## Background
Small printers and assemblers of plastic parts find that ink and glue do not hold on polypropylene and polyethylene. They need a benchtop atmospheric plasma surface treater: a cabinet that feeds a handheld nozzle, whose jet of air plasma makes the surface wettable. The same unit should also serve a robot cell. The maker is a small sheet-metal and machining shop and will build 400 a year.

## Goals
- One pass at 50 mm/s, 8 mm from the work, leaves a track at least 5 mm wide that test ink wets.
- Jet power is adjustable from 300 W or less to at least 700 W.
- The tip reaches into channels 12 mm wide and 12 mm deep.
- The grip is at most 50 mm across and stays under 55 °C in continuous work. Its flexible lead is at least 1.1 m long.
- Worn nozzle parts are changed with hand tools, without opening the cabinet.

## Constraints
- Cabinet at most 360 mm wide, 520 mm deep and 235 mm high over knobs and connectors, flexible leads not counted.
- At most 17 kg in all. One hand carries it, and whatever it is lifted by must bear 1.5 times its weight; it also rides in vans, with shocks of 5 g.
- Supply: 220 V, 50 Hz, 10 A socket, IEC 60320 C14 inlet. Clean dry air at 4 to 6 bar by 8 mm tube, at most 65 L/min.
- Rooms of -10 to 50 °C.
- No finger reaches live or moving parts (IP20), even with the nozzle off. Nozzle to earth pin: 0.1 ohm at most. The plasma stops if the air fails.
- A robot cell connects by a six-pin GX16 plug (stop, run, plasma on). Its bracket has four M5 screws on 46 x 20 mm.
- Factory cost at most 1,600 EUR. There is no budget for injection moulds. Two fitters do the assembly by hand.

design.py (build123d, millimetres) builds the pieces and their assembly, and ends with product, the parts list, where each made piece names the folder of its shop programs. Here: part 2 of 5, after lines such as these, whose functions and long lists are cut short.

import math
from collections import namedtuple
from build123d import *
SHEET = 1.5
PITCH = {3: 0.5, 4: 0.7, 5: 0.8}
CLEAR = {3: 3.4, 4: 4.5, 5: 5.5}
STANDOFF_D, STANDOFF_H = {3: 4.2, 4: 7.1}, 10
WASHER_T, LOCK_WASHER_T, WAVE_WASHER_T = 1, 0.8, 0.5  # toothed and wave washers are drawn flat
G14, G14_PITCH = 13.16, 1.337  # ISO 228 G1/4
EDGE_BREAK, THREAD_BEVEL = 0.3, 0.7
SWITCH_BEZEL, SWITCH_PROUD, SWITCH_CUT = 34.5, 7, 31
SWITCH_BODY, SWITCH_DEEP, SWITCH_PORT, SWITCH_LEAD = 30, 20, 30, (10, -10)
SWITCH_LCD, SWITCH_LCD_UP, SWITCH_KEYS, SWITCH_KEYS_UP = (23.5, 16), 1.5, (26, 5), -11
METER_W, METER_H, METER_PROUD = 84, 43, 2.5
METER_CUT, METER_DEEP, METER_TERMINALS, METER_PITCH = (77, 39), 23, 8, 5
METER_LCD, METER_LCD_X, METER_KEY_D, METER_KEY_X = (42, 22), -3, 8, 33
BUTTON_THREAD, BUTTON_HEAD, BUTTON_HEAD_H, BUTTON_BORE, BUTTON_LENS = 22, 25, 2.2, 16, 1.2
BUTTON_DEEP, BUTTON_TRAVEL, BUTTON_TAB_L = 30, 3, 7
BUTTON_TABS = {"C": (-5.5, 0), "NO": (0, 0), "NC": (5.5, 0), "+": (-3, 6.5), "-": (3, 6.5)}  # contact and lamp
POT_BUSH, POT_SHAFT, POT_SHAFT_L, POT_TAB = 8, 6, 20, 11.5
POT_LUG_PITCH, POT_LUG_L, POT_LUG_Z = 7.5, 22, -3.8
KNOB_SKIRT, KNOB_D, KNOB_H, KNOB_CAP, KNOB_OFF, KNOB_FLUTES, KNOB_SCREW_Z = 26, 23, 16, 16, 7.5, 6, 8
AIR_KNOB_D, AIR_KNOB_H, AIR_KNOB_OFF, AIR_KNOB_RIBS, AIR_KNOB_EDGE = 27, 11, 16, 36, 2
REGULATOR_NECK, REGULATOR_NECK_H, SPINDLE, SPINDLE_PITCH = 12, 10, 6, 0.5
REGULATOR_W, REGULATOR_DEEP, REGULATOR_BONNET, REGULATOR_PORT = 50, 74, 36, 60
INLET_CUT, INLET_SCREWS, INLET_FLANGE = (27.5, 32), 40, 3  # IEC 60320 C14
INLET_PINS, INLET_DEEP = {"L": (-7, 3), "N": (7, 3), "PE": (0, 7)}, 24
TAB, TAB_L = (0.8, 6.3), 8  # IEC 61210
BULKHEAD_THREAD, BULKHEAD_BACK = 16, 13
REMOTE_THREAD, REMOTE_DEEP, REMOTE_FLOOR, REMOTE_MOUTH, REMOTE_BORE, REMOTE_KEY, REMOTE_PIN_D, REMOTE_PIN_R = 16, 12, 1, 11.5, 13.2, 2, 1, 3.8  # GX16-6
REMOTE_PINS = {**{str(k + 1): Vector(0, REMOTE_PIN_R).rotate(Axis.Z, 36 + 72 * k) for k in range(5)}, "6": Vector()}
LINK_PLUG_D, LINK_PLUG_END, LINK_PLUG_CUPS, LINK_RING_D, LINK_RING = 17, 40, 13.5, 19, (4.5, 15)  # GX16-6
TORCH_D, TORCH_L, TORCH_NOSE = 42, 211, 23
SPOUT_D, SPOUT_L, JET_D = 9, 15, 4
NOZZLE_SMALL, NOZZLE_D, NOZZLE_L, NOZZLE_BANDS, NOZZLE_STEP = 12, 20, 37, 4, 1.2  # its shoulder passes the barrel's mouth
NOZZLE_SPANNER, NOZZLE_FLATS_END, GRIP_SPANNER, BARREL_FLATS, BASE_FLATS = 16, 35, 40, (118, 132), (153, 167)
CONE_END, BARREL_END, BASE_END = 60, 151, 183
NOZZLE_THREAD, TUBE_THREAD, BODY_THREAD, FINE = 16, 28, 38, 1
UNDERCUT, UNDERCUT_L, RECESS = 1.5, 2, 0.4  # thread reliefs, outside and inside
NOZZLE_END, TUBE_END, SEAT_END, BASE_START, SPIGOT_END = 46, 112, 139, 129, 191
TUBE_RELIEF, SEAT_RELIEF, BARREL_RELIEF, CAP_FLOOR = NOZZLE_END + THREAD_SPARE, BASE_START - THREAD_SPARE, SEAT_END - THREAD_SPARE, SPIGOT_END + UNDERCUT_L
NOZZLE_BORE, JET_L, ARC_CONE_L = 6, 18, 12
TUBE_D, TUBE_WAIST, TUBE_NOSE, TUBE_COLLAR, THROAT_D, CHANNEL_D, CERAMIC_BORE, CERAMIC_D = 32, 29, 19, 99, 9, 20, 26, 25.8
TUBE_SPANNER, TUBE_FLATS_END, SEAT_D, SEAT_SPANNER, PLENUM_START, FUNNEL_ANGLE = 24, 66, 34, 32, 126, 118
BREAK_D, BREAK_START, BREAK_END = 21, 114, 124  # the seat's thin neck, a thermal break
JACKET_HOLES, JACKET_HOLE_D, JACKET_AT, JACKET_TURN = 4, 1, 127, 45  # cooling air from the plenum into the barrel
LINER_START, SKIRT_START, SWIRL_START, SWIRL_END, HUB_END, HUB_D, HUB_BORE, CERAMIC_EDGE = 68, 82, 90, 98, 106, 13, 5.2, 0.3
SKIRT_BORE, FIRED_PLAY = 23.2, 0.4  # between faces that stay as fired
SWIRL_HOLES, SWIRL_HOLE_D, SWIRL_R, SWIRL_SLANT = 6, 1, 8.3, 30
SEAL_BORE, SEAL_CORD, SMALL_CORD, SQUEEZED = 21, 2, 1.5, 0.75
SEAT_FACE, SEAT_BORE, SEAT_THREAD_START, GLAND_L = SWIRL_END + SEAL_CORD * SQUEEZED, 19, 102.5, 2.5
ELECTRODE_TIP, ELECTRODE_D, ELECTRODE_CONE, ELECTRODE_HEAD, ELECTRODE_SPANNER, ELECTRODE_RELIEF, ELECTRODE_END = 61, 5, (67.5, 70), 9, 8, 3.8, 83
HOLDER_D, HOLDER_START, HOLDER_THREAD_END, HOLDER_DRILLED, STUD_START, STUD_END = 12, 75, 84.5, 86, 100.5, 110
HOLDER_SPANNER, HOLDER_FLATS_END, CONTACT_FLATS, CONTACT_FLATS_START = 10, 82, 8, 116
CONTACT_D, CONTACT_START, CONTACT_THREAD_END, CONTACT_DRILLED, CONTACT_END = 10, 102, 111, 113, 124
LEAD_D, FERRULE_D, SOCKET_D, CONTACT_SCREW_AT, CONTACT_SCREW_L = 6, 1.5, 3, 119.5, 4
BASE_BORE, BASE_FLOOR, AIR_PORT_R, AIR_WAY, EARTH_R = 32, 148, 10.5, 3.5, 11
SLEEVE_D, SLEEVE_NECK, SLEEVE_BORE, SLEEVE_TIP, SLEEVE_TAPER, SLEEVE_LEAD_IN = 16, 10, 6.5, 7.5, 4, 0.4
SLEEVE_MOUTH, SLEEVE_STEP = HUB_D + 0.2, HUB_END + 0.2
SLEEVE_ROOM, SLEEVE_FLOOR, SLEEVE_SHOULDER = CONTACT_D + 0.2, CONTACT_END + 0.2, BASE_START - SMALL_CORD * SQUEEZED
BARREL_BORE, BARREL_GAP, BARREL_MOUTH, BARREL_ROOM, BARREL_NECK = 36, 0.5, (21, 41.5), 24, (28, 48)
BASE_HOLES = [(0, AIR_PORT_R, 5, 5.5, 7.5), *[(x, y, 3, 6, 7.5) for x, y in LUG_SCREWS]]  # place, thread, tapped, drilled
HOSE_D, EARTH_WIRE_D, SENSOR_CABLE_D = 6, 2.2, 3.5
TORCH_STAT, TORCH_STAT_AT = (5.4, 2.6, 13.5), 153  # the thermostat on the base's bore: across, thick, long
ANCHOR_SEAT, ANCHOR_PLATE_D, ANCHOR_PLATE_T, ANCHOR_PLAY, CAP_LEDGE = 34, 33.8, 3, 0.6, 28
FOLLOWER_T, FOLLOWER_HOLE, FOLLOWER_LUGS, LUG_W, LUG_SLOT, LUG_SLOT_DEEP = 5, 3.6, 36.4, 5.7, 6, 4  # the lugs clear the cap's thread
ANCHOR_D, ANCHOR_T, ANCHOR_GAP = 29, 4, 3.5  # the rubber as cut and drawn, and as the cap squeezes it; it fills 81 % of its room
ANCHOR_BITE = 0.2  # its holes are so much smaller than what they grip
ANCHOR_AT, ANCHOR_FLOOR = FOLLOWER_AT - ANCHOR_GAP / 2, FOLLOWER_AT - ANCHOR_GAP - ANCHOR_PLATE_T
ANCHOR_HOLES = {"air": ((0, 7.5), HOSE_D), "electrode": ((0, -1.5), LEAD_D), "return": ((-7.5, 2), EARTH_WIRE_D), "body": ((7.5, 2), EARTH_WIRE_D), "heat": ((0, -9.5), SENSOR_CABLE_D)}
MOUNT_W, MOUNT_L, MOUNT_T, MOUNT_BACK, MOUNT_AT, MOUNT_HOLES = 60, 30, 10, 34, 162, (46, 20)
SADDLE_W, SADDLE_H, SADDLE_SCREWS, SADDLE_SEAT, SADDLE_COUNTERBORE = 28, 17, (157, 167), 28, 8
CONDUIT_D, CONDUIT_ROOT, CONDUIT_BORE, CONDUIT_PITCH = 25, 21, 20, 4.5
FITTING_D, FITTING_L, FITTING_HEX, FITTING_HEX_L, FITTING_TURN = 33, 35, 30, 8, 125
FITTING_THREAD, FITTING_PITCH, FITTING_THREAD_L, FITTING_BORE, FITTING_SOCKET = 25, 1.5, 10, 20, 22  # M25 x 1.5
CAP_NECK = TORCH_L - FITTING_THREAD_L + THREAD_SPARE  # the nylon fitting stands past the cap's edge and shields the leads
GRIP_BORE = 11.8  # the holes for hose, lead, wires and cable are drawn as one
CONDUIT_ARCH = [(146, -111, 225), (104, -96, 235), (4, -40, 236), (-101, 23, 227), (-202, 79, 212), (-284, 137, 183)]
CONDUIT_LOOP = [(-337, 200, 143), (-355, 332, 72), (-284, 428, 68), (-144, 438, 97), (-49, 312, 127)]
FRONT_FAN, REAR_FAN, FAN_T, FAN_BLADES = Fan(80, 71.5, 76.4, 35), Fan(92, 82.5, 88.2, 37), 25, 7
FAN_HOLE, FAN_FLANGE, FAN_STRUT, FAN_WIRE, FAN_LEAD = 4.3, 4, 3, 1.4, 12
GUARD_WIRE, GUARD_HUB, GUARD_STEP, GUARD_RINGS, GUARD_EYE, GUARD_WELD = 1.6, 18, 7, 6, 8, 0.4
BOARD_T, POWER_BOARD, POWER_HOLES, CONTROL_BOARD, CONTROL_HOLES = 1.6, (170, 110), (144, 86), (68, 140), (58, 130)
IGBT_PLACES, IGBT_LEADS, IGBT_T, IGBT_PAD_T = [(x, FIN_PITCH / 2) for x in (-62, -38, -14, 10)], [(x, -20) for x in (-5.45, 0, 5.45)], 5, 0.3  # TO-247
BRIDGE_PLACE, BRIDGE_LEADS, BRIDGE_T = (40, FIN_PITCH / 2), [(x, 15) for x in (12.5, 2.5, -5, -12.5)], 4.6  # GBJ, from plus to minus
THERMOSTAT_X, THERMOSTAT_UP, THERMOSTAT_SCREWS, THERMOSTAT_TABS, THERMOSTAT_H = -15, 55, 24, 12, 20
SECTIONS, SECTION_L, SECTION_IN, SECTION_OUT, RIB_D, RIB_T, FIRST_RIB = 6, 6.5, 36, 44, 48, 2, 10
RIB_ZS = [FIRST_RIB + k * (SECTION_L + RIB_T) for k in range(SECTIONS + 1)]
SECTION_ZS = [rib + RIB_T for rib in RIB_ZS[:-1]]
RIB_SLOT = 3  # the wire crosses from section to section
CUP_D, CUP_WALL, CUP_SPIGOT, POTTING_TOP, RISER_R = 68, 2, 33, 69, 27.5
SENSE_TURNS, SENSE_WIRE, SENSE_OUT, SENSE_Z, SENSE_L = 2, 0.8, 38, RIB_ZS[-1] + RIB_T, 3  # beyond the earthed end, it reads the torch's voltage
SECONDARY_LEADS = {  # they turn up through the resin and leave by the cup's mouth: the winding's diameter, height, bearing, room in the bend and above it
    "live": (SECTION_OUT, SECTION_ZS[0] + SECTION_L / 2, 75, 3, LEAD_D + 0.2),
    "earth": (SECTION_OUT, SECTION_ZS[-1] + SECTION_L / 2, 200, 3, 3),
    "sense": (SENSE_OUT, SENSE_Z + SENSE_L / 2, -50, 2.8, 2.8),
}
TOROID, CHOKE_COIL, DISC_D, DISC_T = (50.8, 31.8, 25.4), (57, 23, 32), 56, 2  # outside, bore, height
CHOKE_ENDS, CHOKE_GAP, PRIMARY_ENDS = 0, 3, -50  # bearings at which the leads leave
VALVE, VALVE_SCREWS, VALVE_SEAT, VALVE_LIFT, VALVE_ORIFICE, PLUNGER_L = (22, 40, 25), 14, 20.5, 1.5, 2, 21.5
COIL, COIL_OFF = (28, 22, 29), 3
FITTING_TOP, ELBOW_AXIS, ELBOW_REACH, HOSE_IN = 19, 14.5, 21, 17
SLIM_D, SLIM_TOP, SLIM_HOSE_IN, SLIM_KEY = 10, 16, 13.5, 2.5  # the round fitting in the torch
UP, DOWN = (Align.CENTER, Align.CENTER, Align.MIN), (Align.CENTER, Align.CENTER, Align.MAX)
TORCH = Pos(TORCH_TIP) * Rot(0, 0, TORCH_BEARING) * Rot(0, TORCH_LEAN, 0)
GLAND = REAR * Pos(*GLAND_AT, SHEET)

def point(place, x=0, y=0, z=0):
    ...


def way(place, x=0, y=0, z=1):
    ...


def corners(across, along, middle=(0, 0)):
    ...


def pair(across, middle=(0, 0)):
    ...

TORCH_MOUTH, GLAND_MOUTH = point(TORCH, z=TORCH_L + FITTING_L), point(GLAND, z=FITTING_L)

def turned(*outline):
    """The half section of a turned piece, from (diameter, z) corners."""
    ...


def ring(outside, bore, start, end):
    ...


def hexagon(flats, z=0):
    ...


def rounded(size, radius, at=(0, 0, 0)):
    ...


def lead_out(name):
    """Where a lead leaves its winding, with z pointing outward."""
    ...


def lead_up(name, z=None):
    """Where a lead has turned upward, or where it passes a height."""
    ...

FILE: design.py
def make_potting():
    with BuildPart() as potting:
        revolve(ring(CUP_D - 2 * CUP_WALL, SECTION_IN, CUP_WALL, POTTING_TOP))
        revolve(ring(RIB_D, 0, FIRST_RIB, SENSE_Z), mode=Mode.SUBTRACT)
        revolve(ring(SENSE_OUT, 0, SENSE_Z, SENSE_Z + SENSE_L), mode=Mode.SUBTRACT)
        for z in SECTION_ZS:
            revolve(ring(RIB_D, SECTION_OUT, z, z + SECTION_L))
        with Locations(*[(0, SECTION_IN / 2, z) for z in RIB_ZS]):
            Box(RIB_SLOT, (RIB_D - SECTION_IN) / 2 + 1, RIB_T, align=(Align.CENTER, Align.MIN, Align.MIN))
        for name, (winding, *_, bend, riser) in SECONDARY_LEADS.items():
            with BuildSketch(Plane(lead_out(name))):
                Circle(bend / 2)
            revolve(axis=Axis(point(lead_out(name), x=winding / 2 - RISER_R), way(lead_out(name), 0, -1, 0)), revolution_arc=90, mode=Mode.SUBTRACT)
            with Locations(lead_out(name)):
                Cylinder(bend / 2, 1, align=DOWN, mode=Mode.SUBTRACT)
            with Locations(lead_up(name)):
                Cylinder(riser / 2, POTTING_TOP, align=UP, mode=Mode.SUBTRACT)
    return potting.part


def make_choke_winding():
    with BuildPart() as winding:
        revolve(ring(*CHOKE_COIL[:2], -CHOKE_COIL[2] / 2, CHOKE_COIL[2] / 2))
        fillet(winding.edges().filter_by(GeomType.CIRCLE), 3)
        revolve(ring(*TOROID[:2], -TOROID[2] / 2, TOROID[2] / 2), mode=Mode.SUBTRACT)
        with PolarLocations(CHOKE_COIL[0] / 2, 1, CHOKE_ENDS):  # where its two ends leave
            Box(2 * (CHOKE_COIL[0] - TOROID[0]), CHOKE_GAP, CHOKE_GAP, mode=Mode.SUBTRACT)
    return winding.part


def make_choke_disc():
    with BuildPart() as disc:
        Cylinder(DISC_D / 2, DISC_T, align=UP)
        Hole(CLEAR[5] / 2)
    return disc.part


# Torch: every piece but the anchor's three and the mounting block is drawn at its station on the torch's axis


def make_nozzle():
    band, rise = (NOZZLE_L - SPOUT_L) / NOZZLE_BANDS, (NOZZLE_D - NOZZLE_SMALL + NOZZLE_STEP) / NOZZLE_BANDS
    steps = [(NOZZLE_SMALL + (k + end) * rise - end * NOZZLE_STEP, SPOUT_L + (k + end) * band) for k in range(NOZZLE_BANDS) for end in (0, 1)]
    with BuildPart() as nozzle:
        revolve(turned((0, 0), (SPOUT_D, 0), (SPOUT_D, SPOUT_L), *steps, (NOZZLE_THREAD, NOZZLE_L), (NOZZLE_THREAD, NOZZLE_END), (0, NOZZLE_END)))
        chamfer(nozzle.edges().filter_by(GeomType.CIRCLE).sort_by(Axis.Z)[0], EDGE_BREAK)
        chamfer(nozzle.edges().filter_by(GeomType.CIRCLE).sort_by(Axis.Z)[-1], THREAD_BEVEL)
        revolve(ring(NOZZLE_THREAD, NOZZLE_THREAD - UNDERCUT, NOZZLE_L, NOZZLE_L + UNDERCUT_L), mode=Mode.SUBTRACT)
        revolve(turned((0, 0), (JET_D, 0), (JET_D, JET_L - 0.6), (NOZZLE_BORE, JET_L), (NOZZLE_BORE, NOZZLE_END - ARC_CONE_L), (THROAT_D, NOZZLE_END), (0, NOZZLE_END)), mode=Mode.SUBTRACT)  # the arc ends on this cone
        spanner_flats(SPOUT_L, NOZZLE_FLATS_END, NOZZLE_SPANNER)
    return nozzle.part


def spanner_flats(start, end, across):
    """Cuts two flats, square to y, on the piece in hand."""
    with Locations((0, 0, start)):
        with GridLocations(0, across + TUBE_D, 1, 2):
            Box(TUBE_D, TUBE_D, end - start, align=UP, mode=Mode.SUBTRACT)


def make_discharge_tube():  # the arc strikes across the 2 mm from electrode to throat; the tip lies 12 mm down that throat, which no finger enters
    neck, funnel = TUBE_RELIEF + UNDERCUT_L, (CHANNEL_D - THROAT_D) / 2 / math.tan(math.radians(FUNNEL_ANGLE / 2))
    with BuildPart() as tube:
        revolve(turned((THROAT_D, NOZZLE_L), (TUBE_NOSE, NOZZLE_L), (TUBE_NOSE, neck), (TUBE_WAIST, CONE_END + 1), (TUBE_WAIST, TUBE_COLLAR - 2), (TUBE_D, TUBE_COLLAR), (TUBE_D, TUBE_END), (THROAT_D, TUBE_END)))
        revolve(ring(NOZZLE_THREAD, 0, NOZZLE_L, TUBE_RELIEF), mode=Mode.SUBTRACT)
        revolve(ring(NOZZLE_THREAD + RECESS, 0, TUBE_RELIEF, neck), mode=Mode.SUBTRACT)
        revolve(turned((THROAT_D, LINER_START - funnel), (CHANNEL_D, LINER_START), (THROAT_D, LINER_START)), mode=Mode.SUBTRACT)
        revolve(ring(CERAMIC_BORE, 0, LINER_START, TUBE_END), mode=Mode.SUBTRACT)
        revolve(ring(TUBE_THREAD, 0, SEAT_THREAD_START, TUBE_END), mode=Mode.SUBTRACT)
        revolve(ring(TUBE_THREAD + RECESS, 0, SEAT_THREAD_START - UNDERCUT_L, SEAT_THREAD_START), mode=Mode.SUBTRACT)
        ends = tube.edges().filter_by(GeomType.CIRCLE).group_by(Axis.Z)
        chamfer(ends[0] + ends[-1], EDGE_BREAK)
        spanner_flats(neck, TUBE_FLATS_END, TUBE_SPANNER)
    return tube.part


def make_ceramic_liner(stock=0):  # its spigot goes into the swirl ring's skirt; stock: left for grinding
    with BuildPart() as liner:
        revolve(ring(CERAMIC_D + 2 * stock, CHANNEL_D, LINER_START - stock, SKIRT_START + stock))
        chamfer(liner.edges().filter_by(GeomType.CIRCLE).group_by(SortBy.RADIUS)[-1], CERAMIC_EDGE + 2 * stock)
        chamfer(liner.edges().filter_by(GeomType.CIRCLE).group_by(Axis.Z)[0].sort_by(SortBy.RADIUS)[0], CERAMIC_EDGE + stock)
        revolve(ring(SKIRT_BORE - FIRED_PLAY, CHANNEL_D, SKIRT_START, SWIRL_START - FIRED_PLAY))
    return liner.part


def make_swirl_ring(stock=0):  # its skirt gives 15 mm of creepage on the electrode's side, its hub 12 mm behind
    with BuildPart() as swirl:
        revolve(ring(CERAMIC_D + 2 * stock, 0, SKIRT_START - stock, SWIRL_END + stock))
        chamfer(swirl.edges().filter_by(GeomType.CIRCLE), CERAMIC_EDGE + 2 * stock)
        with Locations((0, 0, (SWIRL_START + SWIRL_END) / 2)):
            with PolarLocations(SWIRL_R, SWIRL_HOLES):
                Cylinder(SWIRL_HOLE_D / 2, 2 * (SWIRL_END - SWIRL_START), rotation=(SWIRL_SLANT, 0, 0), mode=Mode.SUBTRACT)
        revolve(ring(SKIRT_BORE, 0, SKIRT_START - stock, SWIRL_START), mode=Mode.SUBTRACT)
        revolve(ring(HUB_D, 0, SWIRL_END, HUB_END))
        revolve(ring(HUB_BORE, 0, SWIRL_START, HUB_END), mode=Mode.SUBTRACT)
        revolve(ring(CONTACT_D + FIRED_PLAY, 0, CONTACT_START, HUB_END), mode=Mode.SUBTRACT)  # round, so that no torque passes through the ceramic
    return swirl.part


def make_electrode():  # the wear part: it unscrews from the front, against a second spanner on its holder
    with BuildPart() as electrode:
        revolve(ring(ELECTRODE_D, 0, ELECTRODE_TIP, ELECTRODE_END))
        fillet(electrode.edges().filter_by(GeomType.CIRCLE).sort_by(Axis.Z)[0], 2)
        chamfer(electrode.edges().filter_by(GeomType.CIRCLE).sort_by(Axis.Z)[-1], 0.5)
        revolve(turned((0, ELECTRODE_CONE[0]), (ELECTRODE_D, ELECTRODE_CONE[0]), (ELECTRODE_HEAD, ELECTRODE_CONE[1]), (ELECTRODE_HEAD, HOLDER_START), (0, HOLDER_START)))
        revolve(ring(ELECTRODE_D, ELECTRODE_RELIEF, HOLDER_START, HOLDER_START + UNDERCUT_L), mode=Mode.SUBTRACT)
        spanner_flats(ELECTRODE_CONE[0], HOLDER_START, ELECTRODE_SPANNER)
    return electrode.part


def make_electrode_holder():  # locked into the contact block once, and left there; its flats stand wholly ahead of the swirl ring's skirt
    with BuildPart() as holder:
        revolve(ring(HOLDER_D, 0, HOLDER_START, SWIRL_START - WAVE_WASHER_T))
        revolve(ring(5, 0, SWIRL_START - WAVE_WASHER_T, STUD_END))
        ends = holder.edges().filter_by(GeomType.CIRCLE).sort_by(Axis.Z)
        chamfer([ends[0], ends[-1]], 0.5)
        revolve(ring(5 - PITCH[5], 0, HOLDER_START, HOLDER_DRILLED), mode=Mode.SUBTRACT)
        revolve(ring(5, 0, HOLDER_START, HOLDER_THREAD_END), mode=Mode.SUBTRACT)  # M5
        spanner_flats(HOLDER_START, HOLDER_FLATS_END, HOLDER_SPANNER)
    return holder.part


def make_contact_block():  # the holder's nut, and a screw terminal for the lead's ferrule
    with BuildPart() as block:
        revolve(ring(CONTACT_D, 0, CONTACT_START, CONTACT_END))
        chamfer(block.edges().filter_by(GeomType.CIRCLE), 0.5)
        revolve(ring(SOCKET_D, 0, CONTACT_START, CONTACT_END), mode=Mode.SUBTRACT)
        revolve(ring(5 - PITCH[5], 0, CONTACT_START, CONTACT_DRILLED), mode=Mode.SUBTRACT)
        revolve(ring(5, 0, CONTACT_START, CONTACT_THREAD_END), mode=Mode.SUBTRACT)  # M5
        with Locations(Pos(0, 0, CONTACT_SCREW_AT) * Rot(0, 90, 0)):
            Cylinder(3 / 2, CONTACT_D, align=UP, mode=Mode.SUBTRACT)  # M3
        spanner_flats(CONTACT_FLATS_START, CONTACT_END, CONTACT_FLATS)
    return block.part


def make_insulating_sleeve():  # its tapered neck finds the base's bore
    neck, tip = SLEEVE_NECK - 0.1, BASE_FLOOR + SLEEVE_TAPER
    with BuildPart() as sleeve:
        revolve(turned((SLEEVE_BORE, SWIRL_END), (SLEEVE_D, SWIRL_END), (SLEEVE_D, SLEEVE_SHOULDER), (neck, SLEEVE_SHOULDER), (neck, BASE_FLOOR), (SLEEVE_TIP, tip), (SLEEVE_BORE, tip)))
        revolve(ring(SLEEVE_ROOM, 0, SWIRL_END, SLEEVE_FLOOR), mode=Mode.SUBTRACT)
        revolve(ring(SLEEVE_MOUTH, 0, SWIRL_END, SLEEVE_STEP), mode=Mode.SUBTRACT)
    return sleeve.part


def jacket_holes():
    """Their mouths on the seat, with z pointing outward."""
    return [Rot(0, 0, JACKET_TURN + 360 * k / JACKET_HOLES) * Pos(SEAT_D / 2, 0, JACKET_AT) * Rot(0, 90, 0) for k in range(JACKET_HOLES)]


def make_insulator_seat():  # of stainless steel: its neck passes 0.1 W/K from the discharge tube to the grip
    gland = TUBE_THREAD - UNDERCUT + 2 * SMALL_CORD * SQUEEZED  # seals on the base's O-ring
    with BuildPart() as seat:
        revolve(turned((SEAT_BORE, SWIRL_END + 0.3), (SEAL_BORE, SWIRL_END + 0.3), (SEAL_BORE, SEAT_FACE), (CERAMIC_D, SEAT_FACE), (CERAMIC_D, SEAT_THREAD_START - 1), (TUBE_THREAD, SEAT_THREAD_START),
                       (TUBE_THREAD, TUBE_END), (TUBE_D, TUBE_END), (TUBE_D, BREAK_END), (SEAT_D, BREAK_END), (SEAT_D, SEAT_END), (SEAT_BORE, SEAT_END)))
        revolve(ring(SEAT_D, BREAK_D, BREAK_START, BREAK_END), mode=Mode.SUBTRACT)
        revolve(ring(TUBE_THREAD, TUBE_THREAD - UNDERCUT, TUBE_END - UNDERCUT_L, TUBE_END), mode=Mode.SUBTRACT)
        revolve(ring(TUBE_THREAD, 0, SEAT_RELIEF, SEAT_END), mode=Mode.SUBTRACT)
        revolve(ring(TUBE_THREAD + RECESS, 0, PLENUM_START, SEAT_RELIEF), mode=Mode.SUBTRACT)
        revolve(turned((0, SEAT_END - GLAND_L), (gland, SEAT_END - GLAND_L), (gland, SEAT_END - 0.7), (gland + 0.8, SEAT_END), (0, SEAT_END)), mode=Mode.SUBTRACT)  # with a 30 degree lead-in
        chamfer(seat.edges().filter_by(GeomType.CIRCLE).group_by(Axis.Z)[-1].sort_by(SortBy.RADIUS)[-1], EDGE_BREAK)
        spanner_flats(BREAK_END, SEAT_END, SEAT_SPANNER)
        with Locations(*jacket_holes()):
            Cylinder(JACKET_HOLE_D / 2, SEAT_D / 2, align=DOWN, mode=Mode.SUBTRACT)
    return seat.part


def make_torch_base():
    with BuildPart() as base:
        for d, start, end, bevel in ((TORCH_D, BARREL_END, BASE_END, EDGE_BREAK), (BODY_THREAD, SEAT_END, SPIGOT_END, THREAD_BEVEL)):
            revolve(ring(d, 0, start, end))
            rims = base.edges().filter_by(GeomType.CIRCLE).sort_by(Axis.Z)
            chamfer([rims[0], rims[-1]], bevel)
        revolve(ring(TUBE_THREAD, 0, BASE_START, SEAT_END))
        chamfer(base.edges().filter_by(GeomType.CIRCLE).sort_by(Axis.Z)[0], THREAD_BEVEL)
        for d, start, length in ((TUBE_THREAD, SEAT_END - GLAND_L, GLAND_L), (BODY_THREAD, BARREL_END - UNDERCUT_L, UNDERCUT_L), (BODY_THREAD, BASE_END, UNDERCUT_L)):
            revolve(ring(d, d - UNDERCUT, start, start + length), mode=Mode.SUBTRACT)
        revolve(ring(BASE_BORE, 0, BASE_FLOOR, SPIGOT_END), mode=Mode.SUBTRACT)
        revolve(ring(ANCHOR_SEAT, 0, ANCHOR_FLOOR, SPIGOT_END), mode=Mode.SUBTRACT)
        revolve(ring(SLEEVE_NECK, 0, BASE_START, BASE_FLOOR), mode=Mode.SUBTRACT)
        chamfer(base.edges().filter_by(GeomType.CIRCLE).group_by(Axis.Z)[0].sort_by(SortBy.RADIUS)[0], SLEEVE_LEAD_IN)
        with Locations((0, AIR_PORT_R, BASE_FLOOR)):
            Cylinder(AIR_WAY / 2, BASE_FLOOR - BASE_START, align=DOWN, mode=Mode.SUBTRACT)
        for x, y, d, tapped, drilled in BASE_HOLES:
            with Locations((x, y, BASE_FLOOR)):
                Cylinder(d / 2, tapped, align=DOWN, mode=Mode.SUBTRACT)
                Cylinder((d - PITCH[d]) / 2, drilled, align=DOWN, mode=Mode.SUBTRACT)
        with BuildSketch(Plane.YZ):
            with Locations(*[(0, z) for z in SADDLE_SCREWS]):
                Circle(4 / 2)  # M4
        extrude(amount=TORCH_D, mode=Mode.SUBTRACT)
        with Locations((0, 0, SPIGOT_END)):  # for the lugs of the anchor's follower
            Box(LUG_SLOT, TORCH_D, LUG_SLOT_DEEP, align=DOWN, mode=Mode.SUBTRACT)
        spanner_flats(*BASE_FLATS, GRIP_SPANNER)
    return base.part


def make_barrel():
    nose = NOZZLE_L + BARREL_GAP  # the grip touches neither nozzle nor discharge tube: cooling air sweeps the room between them, and leaves by this gap
    with BuildPart() as barrel:
        revolve(turned((BARREL_MOUTH[0], nose), (TORCH_NOSE, nose), (TORCH_D, CONE_END), (TORCH_D, BARREL_END), (BARREL_BORE, BARREL_END), (BARREL_BORE, CONE_END), BARREL_NECK,
                       (BARREL_ROOM, BARREL_NECK[1]), (BARREL_ROOM, BARREL_MOUTH[1]), BARREL_MOUTH))
        revolve(ring(BODY_THREAD, 0, BARREL_RELIEF, BARREL_END), mode=Mode.SUBTRACT)
        revolve(ring(BODY_THREAD + RECESS, 0, BARREL_RELIEF - UNDERCUT_L, BARREL_RELIEF), mode=Mode.SUBTRACT)
        chamfer(barrel.edges().filter_by(GeomType.CIRCLE).group_by(Axis.Z)[-1], EDGE_BREAK)
        spanner_flats(*BARREL_FLATS, GRIP_SPANNER)
    return barrel.part


def make_rear_cap():
    with BuildPart() as cap:
        revolve(ring(TORCH_D, 0, BASE_END, TORCH_L))
        chamfer(cap.edges().filter_by(GeomType.CIRCLE).sort_by(Axis.Z)[-1], 1.5)
        revolve(ring(BODY_THREAD, 0, BASE_END, SPIGOT_END), mode=Mode.SUBTRACT)
        revolve(ring(BODY_THREAD + RECESS, 0, SPIGOT_END, CAP_FLOOR), mode=Mode.SUBTRACT)
        revolve(turned((0, CAP_FLOOR), (CAP_LEDGE, CAP_FLOOR), (FITTING_THREAD, CAP_NECK), (FITTING_THREAD, TORCH_L), (0, TORCH_L)), mode=Mode.SUBTRACT)  # the ledge presses the anchor's follower
        chamfer(cap.edges().filter_by(GeomType.CIRCLE).group_by(Axis.Z)[0], EDGE_BREAK)
    return cap.part


def anchor(d, thickness, play, least=0):
    with BuildPart() as disc:
        Cylinder(d / 2, thickness, align=UP)
        for place, lead in ANCHOR_HOLES.values():
            with Locations(place):
                Hole(max(lead + play, least) / 2)
    return disc.part


def make_anchor_rubber():  # squeezed between plate and follower, it grips hose, lead, wires and cable, and has room to swell outward
    return anchor(ANCHOR_D, ANCHOR_T, -ANCHOR_BITE)


def make_anchor_plate():
    return anchor(ANCHOR_PLATE_D, ANCHOR_PLATE_T, ANCHOR_PLAY)


def make_anchor_follower():  # two lugs key it to the base, so that the cap slides on it and does not wring the leads
    disc = anchor(ANCHOR_PLATE_D, FOLLOWER_T, ANCHOR_PLAY, FOLLOWER_HOLE)
    with BuildPart() as follower:
        add(disc)
        with BuildSketch():
            Circle(FOLLOWER_LUGS / 2)
            Circle(CAP_LEDGE / 2, mode=Mode.SUBTRACT)
            Rectangle(LUG_W, FOLLOWER_LUGS + 1, mode=Mode.INTERSECT)
        extrude(amount=FOLLOWER_T)
    return follower.part


def make_mounting_block():
    """Its back lies on z = 0, the torch's axis along y above it."""
    with BuildPart() as block:
        Box(MOUNT_W, MOUNT_L, MOUNT_T, align=UP)
        chamfer(block.edges().filter_by(Axis.Z), 1)
        Box(SADDLE_W, MOUNT_L, SADDLE_H, align=UP)
        with Locations((0, 0, MOUNT_BACK)):
            Cylinder(TORCH_D / 2, MOUNT_L, rotation=(90, 0, 0), mode=Mode.SUBTRACT)
        with Locations(*corners(*MOUNT_HOLES)):
            Hole(5 / 2)  # M5, for a stand or a robot
        with Locations(*[(0, z - MOUNT_AT) for z in SADDLE_SCREWS]):
            Hole(CLEAR[4] / 2)
            Cylinder(SADDLE_COUNTERBORE / 2, MOUNT_BACK - SADDLE_SEAT, align=UP, mode=Mode.SUBTRACT)
    return block.part


# Bought: conduit


def conduit_path():
    """The middle line, from the floor of the torch's fitting to that of the cabinet's."""
    with BuildLine() as path:
        Line(TORCH_MOUTH - way(TORCH) * FITTING_SOCKET, TORCH_MOUTH)
        Spline(TORCH_MOUTH, *CONDUIT_ARCH, *CONDUIT_LOOP, GLAND_MOUTH, tangents=(way(TORCH), -way(GLAND)), tangent_scalars=(1, 1))
        Line(GLAND_MOUTH, GLAND_MOUTH - way(GLAND) * FITTING_SOCKET)
    return path.wire()


def hoops(path, stations):
    """Round sections square to a path, at (share of its length, diameter), without twist."""
    across, sections = way(TORCH, 0, 1, 0), []
    for share, d in stations:
        along = path.tangent_at(share)
        across = (across - along * across.dot(along)).normalized()
        sections.append(Face(Wire.make_circle(d / 2, Plane(path.position_at(share), across, along))))
    return sections


def make_conduit():  # its bore is drawn plain
    path = conduit_path()
    ribs = round(path.length / CONDUIT_PITCH)
    rib = ((0.22, CONDUIT_D), (0.38, CONDUIT_ROOT), (0.62, CONDUIT_ROOT), (0.78, CONDUIT_D))
    with BuildPart() as conduit:
        loft(hoops(path, [(0, CONDUIT_D), *[((k + share) / ribs, d) for k in range(ribs) for share, d in rib], (1, CONDUIT_D)]), ruled=True, clean=False)
        loft(hoops(path, [(k / (ribs // 2), CONDUIT_BORE) for k in range(ribs // 2 + 1)]), ruled=True, clean=False, mode=Mode.SUBTRACT)
    return conduit.part


def make_conduit_fitting():
    floor = FITTING_L - FITTING_SOCKET
    latch = floor + 2.5 * CONDUIT_PITCH
    with BuildPart() as fitting:
        extrude(hexagon(FITTING_HEX), FITTING_HEX_L)
        Cylinder(FITTING_D / 2, FITTING_HEX_L, align=UP, mode=Mode.INTERSECT)
        revolve(turned((0, FITTING_HEX_L), (FITTING_D - 2, FITTING_HEX_L), (FITTING_D, FITTING_HEX_L + 1), (FITTING_D, FITTING_L - 1), (FITTING_D - 2, FITTING_L), (0, FITTING_L)))
        Cylinder(FITTING_THREAD / 2, FITTING_THREAD_L, align=DOWN)
        Hole(FITTING_BORE / 2)
        revolve(turned((0, floor), (CONDUIT_D + 0.2, floor), (CONDUIT_D + 0.2, latch - 0.5), (CONDUIT_D - 1.4, latch - 0.5), (CONDUIT_D + 0.2, latch + 0.9), (CONDUIT_D + 0.2, FITTING_L), (0, FITTING_L)), mode=Mode.SUBTRACT)  # its barb sits in a groove
        with Locations((0, 0, latch)):
            with PolarLocations(FITTING_D / 2, 2):  # release windows with their tabs
                Box(5, 12, 9, mode=Mode.SUBTRACT)
            with PolarLocations(FITTING_D / 2 - 2, 2):
                with Locations((0, 0, -1)):
                    Box(2, 8, 7)
        with Locations(*[Rot(0, 0, side + turn) * Pos(FITTING_D / 2, 0, latch) for side in (90, 270) for turn in (-45, -27, -9, 9, 27, 45)]):  # grip flutes
            Box(1.4, 2, 18, mode=Mode.SUBTRACT)
    return fitting.part


def make_lead_grip():  # strain relief in the cabinet's fitting
    with BuildPart() as grip:
        revolve(ring(FITTING_BORE + 0.4, GRIP_BORE, -FITTING_THREAD_L, 0))
        chamfer(grip.edges().filter_by(GeomType.CIRCLE), 0.8)
    return grip.part


# Bought: front controls


def make_pressure_switch():
    with BuildPart() as switch:
        extrude(rounded((SWITCH_BEZEL, SWITCH_BEZEL), 3.5), SWITCH_PROUD)
        fillet(switch.edges().group_by(Axis.Z)[-1], 1.2)
        extrude(rounded((SWITCH_BODY + 0.6, SWITCH_BODY + 0.6), 2), -SWITCH_DEEP)
        extrude(hexagon(12, -SWITCH_PORT), SWITCH_PORT - SWITCH_DEEP)
        revolve(ring(5, 0, -SWITCH_PORT, 6 - SWITCH_PORT), mode=Mode.SUBTRACT)  # M5 port
        for size, up in ((SWITCH_LCD, SWITCH_LCD_UP), (SWITCH_KEYS, SWITCH_KEYS_UP)):
            extrude(rounded(size, 0.8, (0, up, SWITCH_PROUD)), -1, mode=Mode.SUBTRACT)
    return switch.part


def make_pressure_switch_display():
    with BuildPart() as display:
        extrude(rounded(SWITCH_LCD, 0.8, (0, SWITCH_LCD_UP, SWITCH_PROUD - 1)), 0.7)
    return display.part


def make_pressure_switch_keypad():
    out, high, floor = SWITCH_KEYS[0] / 2 - 0.8, SWITCH_KEYS[1] / 2 - 0.3, (0, SWITCH_KEYS_UP, SWITCH_PROUD - 1)
    with BuildPart() as keypad:
        extrude(rounded(SWITCH_KEYS, 0.8, floor), 0.5)
        with BuildSketch(Plane(floor)):
            Polygon((3.5, -high), (out, -high), (out, high), (9, high), align=None)
            mirror(about=Plane.YZ)
            Polygon((-2, -high), (2, -high), (7.5, high), (-7.5, high), align=None)
        extrude(amount=1.5)
    return keypad.part


def make_pressure_switch_clip():
    with BuildPart() as clip:
        extrude(rounded((SWITCH_BEZEL, SWITCH_BEZEL), 3), -10)
        extrude(rounded((SWITCH_BODY + 0.6, SWITCH_BODY + 0.6), 2), -10, mode=Mode.SUBTRACT)
    return clip.part


def make_power_meter():
    side = METER_CUT[0] / 2
    with BuildPart() as meter:
        extrude(rounded((METER_W, METER_H), 4), METER_PROUD)
        chamfer(meter.edges().group_by(Axis.Z)[-1], 0.8)
        extrude(rounded((METER_CUT[0] - 0.4, METER_CUT[1] - 0.4), 1), -METER_DEEP)
        extrude(rounded(METER_LCD, 1, (METER_LCD_X, 0, METER_PROUD)), -1, mode=Mode.SUBTRACT)
        with Locations((METER_KEY_X, 0, METER_PROUD)):
            Cylinder(METER_KEY_D / 2, 1, align=DOWN, mode=Mode.SUBTRACT)
        with BuildSketch(Plane.XZ):  # snap tabs
            Polygon((side - 0.5, -SHEET - 8), (side + 0.6, -SHEET), (side - 0.5, -SHEET), align=None)
            mirror(about=Plane.YZ)
        extrude(amount=5, both=True)
        with Locations((0, 0, -METER_DEEP)):  # terminals for line and current transformer
            Box(22, 9, METER_TERMINALS, align=DOWN)
        with Locations((0, 0, -METER_DEEP - METER_TERMINALS)):
            with GridLocations(METER_PITCH, 0, 4, 1):
                Cylinder(1.5, 6, align=UP, mode=Mode.SUBTRACT)
    return meter.part


def make_power_meter_display():
    with BuildPart() as display:
        extrude(rounded(METER_LCD, 1, (METER_LCD_X, 0, METER_PROUD - 1)), 0.7)
    return display.part

def make_power_meter_key():
    with BuildPart() as key:
        with Locations((METER_KEY_X, 0, METER_PROUD - 1)):
            Cylinder(METER_KEY_D / 2, 1.5, align=UP)
        fillet(key.edges().sort_by(Axis.Z)[-1], 0.4)
    return key.part


def make_button_body():
    with BuildPart() as body:
        Cylinder(BUTTON_HEAD / 2, BUTTON_HEAD_H, align=UP)
        chamfer(body.edges().sort_by(Axis.Z)[-1], 1.4)
        Cylinder(BUTTON_THREAD / 2, 16, align=DOWN)
        Cylinder(BUTTON_THREAD / 2 - 1, BUTTON_DEEP, align=DOWN)
        with Locations(*[(x, y, -BUTTON_DEEP) for x, y in BUTTON_TABS.values()]):
            Box(0.5, 2.8, BUTTON_TAB_L, align=DOWN)
        with Locations((0, 0, BUTTON_HEAD_H)):
            Cylinder(BUTTON_BORE / 2, 2.5 + BUTTON_TRAVEL, align=DOWN, mode=Mode.SUBTRACT)
    return body.part


def button_cap(d):
    with BuildPart() as cap:
        with Locations((0, 0, BUTTON_HEAD_H - 2.5)):
            Cylinder(d / 2, 2.8, align=UP)
        fillet(cap.edges().sort_by(Axis.Z)[-1], 0.3)
    return cap.part


def make_start_button_cap():
    return button_cap(BUTTON_BORE - 0.2)


def make_power_button_cap():
    return button_cap(BUTTON_BORE - 2 * BUTTON_LENS - 0.2)


def make_power_button_lens():
    with BuildPart() as lens:
        revolve(ring(BUTTON_BORE, BUTTON_BORE - 2 * BUTTON_LENS, BUTTON_HEAD_H - 2.5 - BUTTON_TRAVEL, BUTTON_HEAD_H))
    return lens.part


def make_potentiometer():
    with BuildPart() as body:
        Cylinder(12, 10, align=DOWN)
        fillet(body.edges().sort_by(Axis.Z)[0], 0.8)
        with Locations((0, 8.5, -2.6)):
            Box(21.5, 17, 1.4)
        with Locations((0, POT_LUG_L / 2, POT_LUG_Z)):
            with GridLocations(POT_LUG_PITCH, 0, 3, 1):
                Box(2.2, POT_LUG_L, 0.5, align=UP)
        Cylinder(POT_BUSH / 2, 8, align=UP)
        with Locations((-POT_TAB, 0, 0.5)):
            Box(0.9, 2.4, 2)
        revolve(ring(POT_SHAFT + 0.1, 0, -1.5, 8), mode=Mode.SUBTRACT)
    return body.part


def make_potentiometer_shaft():
    with BuildPart() as shaft:
        revolve(ring(POT_SHAFT, 0, -1.4, POT_SHAFT_L))
        chamfer(shaft.edges().filter_by(GeomType.CIRCLE).sort_by(Axis.Z)[-1], 0.5)
    return shaft.part


def make_power_knob():
    with BuildPart() as knob:
        Cylinder(KNOB_D / 2, KNOB_H, align=UP)
        fillet(knob.edges().sort_by(Axis.Z)[-1], 1.2)
        with PolarLocations(KNOB_D / 2 + 5.5, KNOB_FLUTES):
            Cylinder(7, KNOB_H, align=UP, mode=Mode.SUBTRACT)
        revolve(turned((0, 0), (KNOB_SKIRT, 0), (KNOB_SKIRT, 2.5), (KNOB_D - 4, 5), (0, 5)))
        Cylinder(7, 2, align=UP, mode=Mode.SUBTRACT)
        Cylinder(POT_SHAFT / 2, POT_SHAFT_L - KNOB_OFF, align=UP, mode=Mode.SUBTRACT)
        with Locations((0, 0, KNOB_H)):
            Cylinder(KNOB_CAP / 2, 0.5, align=DOWN, mode=Mode.SUBTRACT)
        with Locations((0, KNOB_D / 2 - 1.5, KNOB_H)):  # pointer
            Box(0.8, 3, 0.8, mode=Mode.SUBTRACT)
        with Locations(Pos(0, 0, KNOB_SCREW_Z) * Rot(90, 0, 0)):
            Cylinder(3 / 2, KNOB_D, align=UP, mode=Mode.SUBTRACT)  # M3
    return knob.part


def make_power_knob_cap():
    with BuildPart() as cap:
        revolve(turned((0, KNOB_H - 0.5), (KNOB_CAP, KNOB_H - 0.5), (KNOB_CAP, KNOB_H), (KNOB_CAP - 1, KNOB_H + 0.3), (0, KNOB_H + 0.3)))
    return cap.part


def make_regulator():
    with BuildPart() as regulator:
        extrude(rounded((REGULATOR_W, REGULATOR_W), 6, (0, 0, -REGULATOR_DEEP)), REGULATOR_DEEP - REGULATOR_BONNET)
        revolve(turned((0, -REGULATOR_BONNET), (46, -REGULATOR_BONNET), (28, 10 - REGULATOR_BONNET), (26, 0), (REGULATOR_NECK, 0), (REGULATOR_NECK, REGULATOR_NECK_H), (0, REGULATOR_NECK_H)))
        revolve(ring(SPINDLE, 0, -14, REGULATOR_NECK_H), mode=Mode.SUBTRACT)
        with Locations(Pos(0, 0, -REGULATOR_PORT) * Rot(0, 90, 0)):
            Cylinder(2, REGULATOR_W, mode=Mode.SUBTRACT)  # the way past the open poppet
            with Locations((0, 0, -REGULATOR_W / 2), (0, 0, REGULATOR_W / 2)):
                Cylinder(G14 / 2, 20, mode=Mode.SUBTRACT)
    return regulator.part


def make_regulator_knob():
    with BuildPart() as knob:
        revolve(ring(AIR_KNOB_D, 0, AIR_KNOB_OFF, AIR_KNOB_OFF + AIR_KNOB_H))
        fillet(knob.edges().filter_by(GeomType.CIRCLE), AIR_KNOB_EDGE)
        with Locations((0, 0, AIR_KNOB_OFF)):
            with PolarLocations(AIR_KNOB_D / 2 + 0.3, AIR_KNOB_RIBS, start_angle=5):
                Cylinder(0.7, AIR_KNOB_H, align=UP, mode=Mode.SUBTRACT)
        revolve(ring(18, 0, AIR_KNOB_OFF + AIR_KNOB_H - 0.4, AIR_KNOB_OFF + AIR_KNOB_H), mode=Mode.SUBTRACT)
        revolve(ring(SPINDLE, 0, -10, AIR_KNOB_OFF))
    return knob.part


# Bought: rear fittings


def make_mains_inlet():  # IEC 60320 C14 with a fuse drawer
    pins = INLET_PINS.values()  # brass, and the earth pin the longest; drawn alike and in one with the housing
    with BuildPart() as inlet:
        with BuildSketch():
            RectangleRounded(31, 36, 2)
            SlotCenterToCenter(INLET_SCREWS, 10)
        extrude(amount=INLET_FLANGE)
        extrude(rounded((INLET_CUT[0] - 0.4, INLET_CUT[1] - 0.4), 2.3), -INLET_DEEP)
        with BuildSketch(Plane((0, 5, INLET_FLANGE))):
            Polygon((-12.3, -8.3), (12.3, -8.3), (12.3, 3.3), (7.3, 8.3), (-7.3, 8.3), (-12.3, 3.3), align=None)
        extrude(amount=-16.5, mode=Mode.SUBTRACT)
        with Locations(*[(x, y, INLET_FLANGE - 16.5) for x, y in pins]):
            Box(2, 4, 15, align=UP)
        with Locations(*[(x, y, -INLET_DEEP) for x, y in pins]):
            Box(*TAB, TAB_L, align=DOWN)
        with Locations(*[(x, y, INLET_FLANGE) for x, y in pair(INLET_SCREWS)]):
            CounterSinkHole(CLEAR[3] / 2, 6.72 / 2, counter_sink_angle=90)
        with BuildSketch(Plane((0, -10.2, INLET_FLANGE))):
            Rectangle(24, 8)
            Rectangle(23, 7, mode=Mode.SUBTRACT)
        extrude(amount=-1.5, mode=Mode.SUBTRACT)
    return inlet.part


def make_remote_socket():  # GX16, six pins
    with BuildPart() as socket:
        revolve(ring(REMOTE_THREAD, 0, -7.5, REMOTE_MOUTH))
        revolve(ring(19, 0, -2.5, 0))
        revolve(ring(REMOTE_BORE, 0, REMOTE_FLOOR, REMOTE_MOUTH), mode=Mode.SUBTRACT)
        with Locations((0, REMOTE_BORE / 2, REMOTE_FLOOR)):
            Box(REMOTE_KEY, 0.6, REMOTE_MOUTH, align=UP, mode=Mode.SUBTRACT)
        with Locations((0, 0, -REMOTE_DEEP)):
            with Locations(*REMOTE_PINS.values()):
                Cylinder(REMOTE_PIN_D / 2, 21.5, align=UP)
    return socket.part


def make_remote_plug():  # for work by hand, its link closes the run contact, and the extractor's flow switch is wired to pins 1 and 2; shell, insert and contacts are drawn in one
    sleeve, back, neck = REMOTE_BORE - 0.3, LINK_RING[1] + 0.2, LINK_PLUG_END - 8
    with BuildPart() as plug:
        revolve(turned((0, REMOTE_FLOOR), (sleeve, REMOTE_FLOOR), (sleeve, back), (LINK_PLUG_D, back), (LINK_PLUG_D, neck - 3), (11, neck), (11, LINK_PLUG_END), (0, LINK_PLUG_END)))
        revolve(ring(sleeve + 1.4, 0, REMOTE_MOUTH + 0.2, LINK_RING[1] - 2))  # keeps the ring on
        with Locations((0, sleeve / 2, REMOTE_FLOOR)):
            Box(REMOTE_KEY - 0.2, 0.5, REMOTE_MOUTH - REMOTE_FLOOR, align=UP)
        with Locations((0, 0, LINK_PLUG_END - 3.5)):  # the cable clamp's ears
            Box(LINK_PLUG_D, 5, 5)
        revolve(turned((0, LINK_PLUG_CUPS), (11.5, LINK_PLUG_CUPS), (11.5, neck - 3), (7, neck), (7, LINK_PLUG_END), (0, LINK_PLUG_END)), mode=Mode.SUBTRACT)
        with Locations(*REMOTE_PINS.values()):
            Cylinder(REMOTE_PIN_D / 2, REMOTE_MOUTH, align=UP, mode=Mode.SUBTRACT)
    return plug.part


def make_remote_plug_ring():
    with BuildPart() as nut:
        revolve(ring(LINK_RING_D, REMOTE_BORE, *LINK_RING))
        revolve(ring(REMOTE_THREAD, 0, LINK_RING[0], LINK_RING[1] - 2), mode=Mode.SUBTRACT)
        with PolarLocations(LINK_RING_D / 2, 30):
            Box(0.7, 0.8, LINK_RING[1], align=UP, mode=Mode.SUBTRACT)
    return nut.part


def make_air_inlet():  # bulkhead: push-in for 8 mm tube outside, G1/4 inside
    with BuildPart() as inlet:
        extrude(hexagon(19), -BULKHEAD_BACK)
        revolve(turned((0, 0), (BULKHEAD_THREAD, 0), (BULKHEAD_THREAD, 17), (10, 17), (10, 18), (13, 18), (13, 19.5), (0, 19.5)))
        revolve(turned((0, -BULKHEAD_BACK), (G14, -BULKHEAD_BACK), (G14, -3), (6, -3), (6, 1), (8.2, 1), (8.2, 19.5), (0, 19.5)), mode=Mode.SUBTRACT)
    return inlet.part


# Bought: air


def push_in(thread, thread_l, flats, flats_h, orifice):
    with BuildPart() as fitting:
        revolve(turned((0, -thread_l), (thread, -thread_l), (thread, 0), (11.8, 0), (11.8, 16.5), (8, 16.5), (8, 17.6), (10, 17.6), (10, FITTING_TOP), (0, FITTING_TOP)))
        extrude(hexagon(flats), flats_h)
        Hole(orifice / 2)
        revolve(ring(HOSE_D + 0.2, 0, FITTING_TOP - HOSE_IN, FITTING_TOP), mode=Mode.SUBTRACT)
    return fitting.part


def make_inlet_fitting():
    return push_in(G14, 7, 16, 5.5, 4.5)


def make_air_connector():
    return push_in(5, 4, 12, 4, 2.5)


def make_torch_air_fitting():  # a hexagon key tightens it through its mouth
    with BuildPart() as fitting:
        revolve(turned((0, -4), (5, -4), (5, 0), (SLIM_D, 0), (SLIM_D, SLIM_TOP), (0, SLIM_TOP)))
        revolve(ring(SLIM_D, 8, SLIM_TOP - 2.5, SLIM_TOP - 1.4), mode=Mode.SUBTRACT)
        revolve(ring(HOSE_D + 0.2, 0, SLIM_TOP - SLIM_HOSE_IN, SLIM_TOP), mode=Mode.SUBTRACT)
        extrude(hexagon(SLIM_KEY), SLIM_TOP, both=True, mode=Mode.SUBTRACT)
    return fitting.part


def swivel_fitting(*mouths):
    """A G1/4 stud with a push-in mouth at each of these angles from its axis."""
    with BuildPart() as fitting:
        extrude(hexagon(16), 5.5)
        Cylinder(G14 / 2, 7, align=DOWN)
        Cylinder(6.8, ELBOW_AXIS + 7, align=UP)
        for angle in mouths:
            with Locations(Pos(0, 0, ELBOW_AXIS) * Rot(0, angle, 0)):
                Cylinder(6.4, ELBOW_REACH - 2.5, align=UP)
                Cylinder(5, ELBOW_REACH, align=UP)
        revolve(ring(4.4, 0, -7, ELBOW_AXIS + 2.5), mode=Mode.SUBTRACT)
        for angle in mouths:
            with Locations(Pos(0, 0, ELBOW_AXIS) * Rot(0, angle, 0) * Pos(0, 0, ELBOW_REACH)):
                Cylinder(2, ELBOW_REACH, align=DOWN, mode=Mode.SUBTRACT)
                Cylinder(HOSE_D / 2 + 0.1, HOSE_IN, align=DOWN, mode=Mode.SUBTRACT)
    return fitting.part


def make_air_elbow():
    return swivel_fitting(90)


def make_air_tee():
    return swivel_fitting(0, 90)


def make_valve_body():  # air flows along +y
    top, axis = VALVE[2], VALVE[2] / 2
    with BuildPart() as body:
        extrude(rounded(VALVE, 1), top)
        revolve(turned((0, top), (18, top), (18, top + 2), (10, top + 2), (10, top + 35), (0, top + 35)))  # core tube
        revolve(ring(14, 5, VALVE_SEAT - 1.5, top), mode=Mode.SUBTRACT)  # chamber round the seat
        revolve(ring(8.2, 0, VALVE_SEAT, VALVE_SEAT + PLUNGER_L + VALVE_LIFT), mode=Mode.SUBTRACT)
        for side, y, d in ((-1, -5.5, 2.5), (1, 0, VALVE_ORIFICE)):
            with Locations((0, y, axis)):
                Cylinder(d / 2, VALVE_SEAT - axis, align=UP, mode=Mode.SUBTRACT)
            with Locations(Pos(0, side * VALVE[1] / 2, axis) * Rot(side * 90, 0, 0)):
                Cylinder(G14 / 2, 9, align=UP, mode=Mode.SUBTRACT)
                Cylinder(2, VALVE[1] / 2 - abs(y) + 1.5, align=UP, mode=Mode.SUBTRACT)
        with Locations(*pair(VALVE_SCREWS)):
            Cylinder(4 / 2, 8, align=UP, mode=Mode.SUBTRACT)
    return body.part


def make_valve_coil():
    with BuildPart() as coil:
        extrude(rounded(COIL, 3, (COIL_OFF, 0, VALVE[2] + 2)), COIL[2])
        extrude(hexagon(14, VALVE[2] + 2 + COIL[2]), 4)
        Hole(10 / 2, 100)
    return coil.part


def make_valve_plunger():
    with BuildPart() as plunger:
        revolve(ring(8, 0, VALVE_SEAT, VALVE_SEAT + PLUNGER_L))
    return plunger.part


# Bought: cooling and power


def make_fan_frame(fan):  # air flows toward -z
    with BuildPart() as frame:
        for z in (0, FAN_T - FAN_FLANGE):
            extrude(rounded((fan.size, fan.size), 3.6, (0, 0, z)), FAN_FLANGE)
        Cylinder(fan.size / 2 - 0.2, FAN_T, align=UP)
        Hole(fan.bore / 2)
        with BuildSketch():  # motor base on four struts
            Circle(fan.hub / 2)
            for turn in (0, 90):
                Rectangle(fan.bore + 1, 3 * FAN_WIRE, rotation=turn)
        extrude(amount=FAN_STRUT)
        with GridLocations(fan.pitch, fan.pitch, 2, 2):
            Hole(FAN_HOLE / 2)
        with Locations((0, 1 - (fan.hub + fan.size) / 2, FAN_WIRE / 2)):  # the leads' channel
            Box(2 * FAN_WIRE + 0.1, fan.size, FAN_WIRE + 0.1, mode=Mode.SUBTRACT)
    return frame.part


def make_fan_rotor(fan):
    low, high, tip = FAN_STRUT + 0.4, FAN_T - 0.5, fan.bore / 2 - 0.012 * fan.size - 0.1
    with BuildPart() as blade:
        for r, lean in ((fan.hub / 2 - 0.6, 48), (tip + 2, 28)):
            c, s = math.cos(math.radians(lean)), math.sin(math.radians(lean))
            half = 0.47 * (high - low - 0.8) / s
            with BuildSketch(Plane((r, 0, (low + high) / 2), (0, c, s), (1, 0, 0))):
                with BuildLine():
                    ThreePointArc((-half, 0), (0, half * 0.14 + 0.5 + fan.size / 150), (half, 0))
                    ThreePointArc((half, 0), (0, half * 0.14), (-half, 0))
                make_face()
        loft()
        revolve(ring(2 * tip, 0, low, high), mode=Mode.INTERSECT)
    with BuildPart() as rotor:
        revolve(ring(fan.hub, 0, low, high))
        fillet(rotor.edges().filter_by(GeomType.CIRCLE).sort_by(Axis.Z)[-1], 1.4)
        with PolarLocations(0, FAN_BLADES):
            add(blade.part)
    return rotor.part


def make_fan_leads(fan):  # as far as the harness
    with BuildPart() as leads:
        with BuildSketch(Plane.XZ.offset(fan.hub / 2 - 0.9)):
            with Locations(*pair(FAN_WIRE, (0, FAN_WIRE / 2))):
                Circle(FAN_WIRE / 2 - 0.02)
        extrude(amount=(fan.size - fan.hub) / 2 + FAN_LEAD + 0.9)
    return leads.part


def make_fan_guard():  # rings welded over four spokes
    reach = REAR_FAN.pitch / math.sqrt(2)
    with BuildPart() as guard:
        with PolarLocations(0, 4, start_angle=45):
            with Locations(Pos(GUARD_HUB / 2 - GUARD_WIRE, 0, GUARD_WIRE / 2) * Rot(0, 90, 0)):
                Cylinder(GUARD_WIRE / 2 - 0.05, reach - GUARD_HUB / 2, align=UP)
        with GridLocations(REAR_FAN.pitch, REAR_FAN.pitch, 2, 2):
            Cylinder(GUARD_EYE / 2, GUARD_WIRE, align=UP)
            Hole(CLEAR[4] / 2)
        with Locations((0, 0, 1.5 * GUARD_WIRE - GUARD_WELD)):
            for k in range(GUARD_RINGS):
                Torus(GUARD_HUB / 2 + k * GUARD_STEP, GUARD_WIRE / 2)
    return guard.part


def bent_leads(places, root, height):
    """Leads that leave a flat package at y = root and are bent up through the board."""
    with BuildPart() as leads:
        for x, y in places:
            with Locations((x, (root + y) / 2, 2.4)):
                Box(1.2, abs(y - root), 0.6)
            with Locations((x, y, 2.1)):
                Box(1.2, 0.6, height - 2.1, align=UP)
    return leads.part


def make_igbt():  # TO-247
    with BuildPart() as igbt:
        extrude(rounded((15.9, 21), 0.5, (0, -4.5, 0)), IGBT_T)
        Hole(3.6 / 2)
        add(bent_leads(IGBT_LEADS, -15, STANDOFF_H + BOARD_T + 1))
    return igbt.part


def make_igbt_pad():
    with BuildPart() as pad:
        extrude(rounded((22, 28), 1, (0, -5.5, 0)), IGBT_PAD_T)
        Hole(3.2 / 2)
    return pad.part


def make_bridge_rectifier():
    with BuildPart() as bridge:
        extrude(rounded((30, 20), 0.5), BRIDGE_T)
        Hole(CLEAR[3] / 2)
        add(bent_leads(BRIDGE_LEADS, 10, STANDOFF_H + BOARD_T + 1))
    return bridge.part


def make_thermostat():
    with BuildPart() as thermostat:
        with BuildSketch():
            SlotCenterToCenter(THERMOSTAT_SCREWS, 8)
            with Locations(*pair(THERMOSTAT_SCREWS)):
                Circle(CLEAR[3] / 2, mode=Mode.SUBTRACT)
        extrude(amount=0.7)
        Cylinder(17 / 2, 2, align=UP)
        Cylinder(15 / 2, 11, align=UP)
        with Locations(*pair(THERMOSTAT_TABS)):
            Box(0.8, 6.3, THERMOSTAT_H, align=UP)
    return thermostat.part


def make_torch_thermostat():  # drawn in one with its bed of heat-conducting silicone on the base's bore
    with BuildPart() as thermostat:
        with Locations((0, (TORCH_STAT[1] - BASE_BORE) / 2, TORCH_STAT_AT)):
            Box(*TORCH_STAT, align=UP)
        fillet(thermostat.edges().filter_by(Axis.Z).group_by(Axis.Y)[-1], 0.8)
        revolve(ring(BASE_BORE, 0, BASE_FLOOR, BASE_END), mode=Mode.INTERSECT)
    return thermostat.part
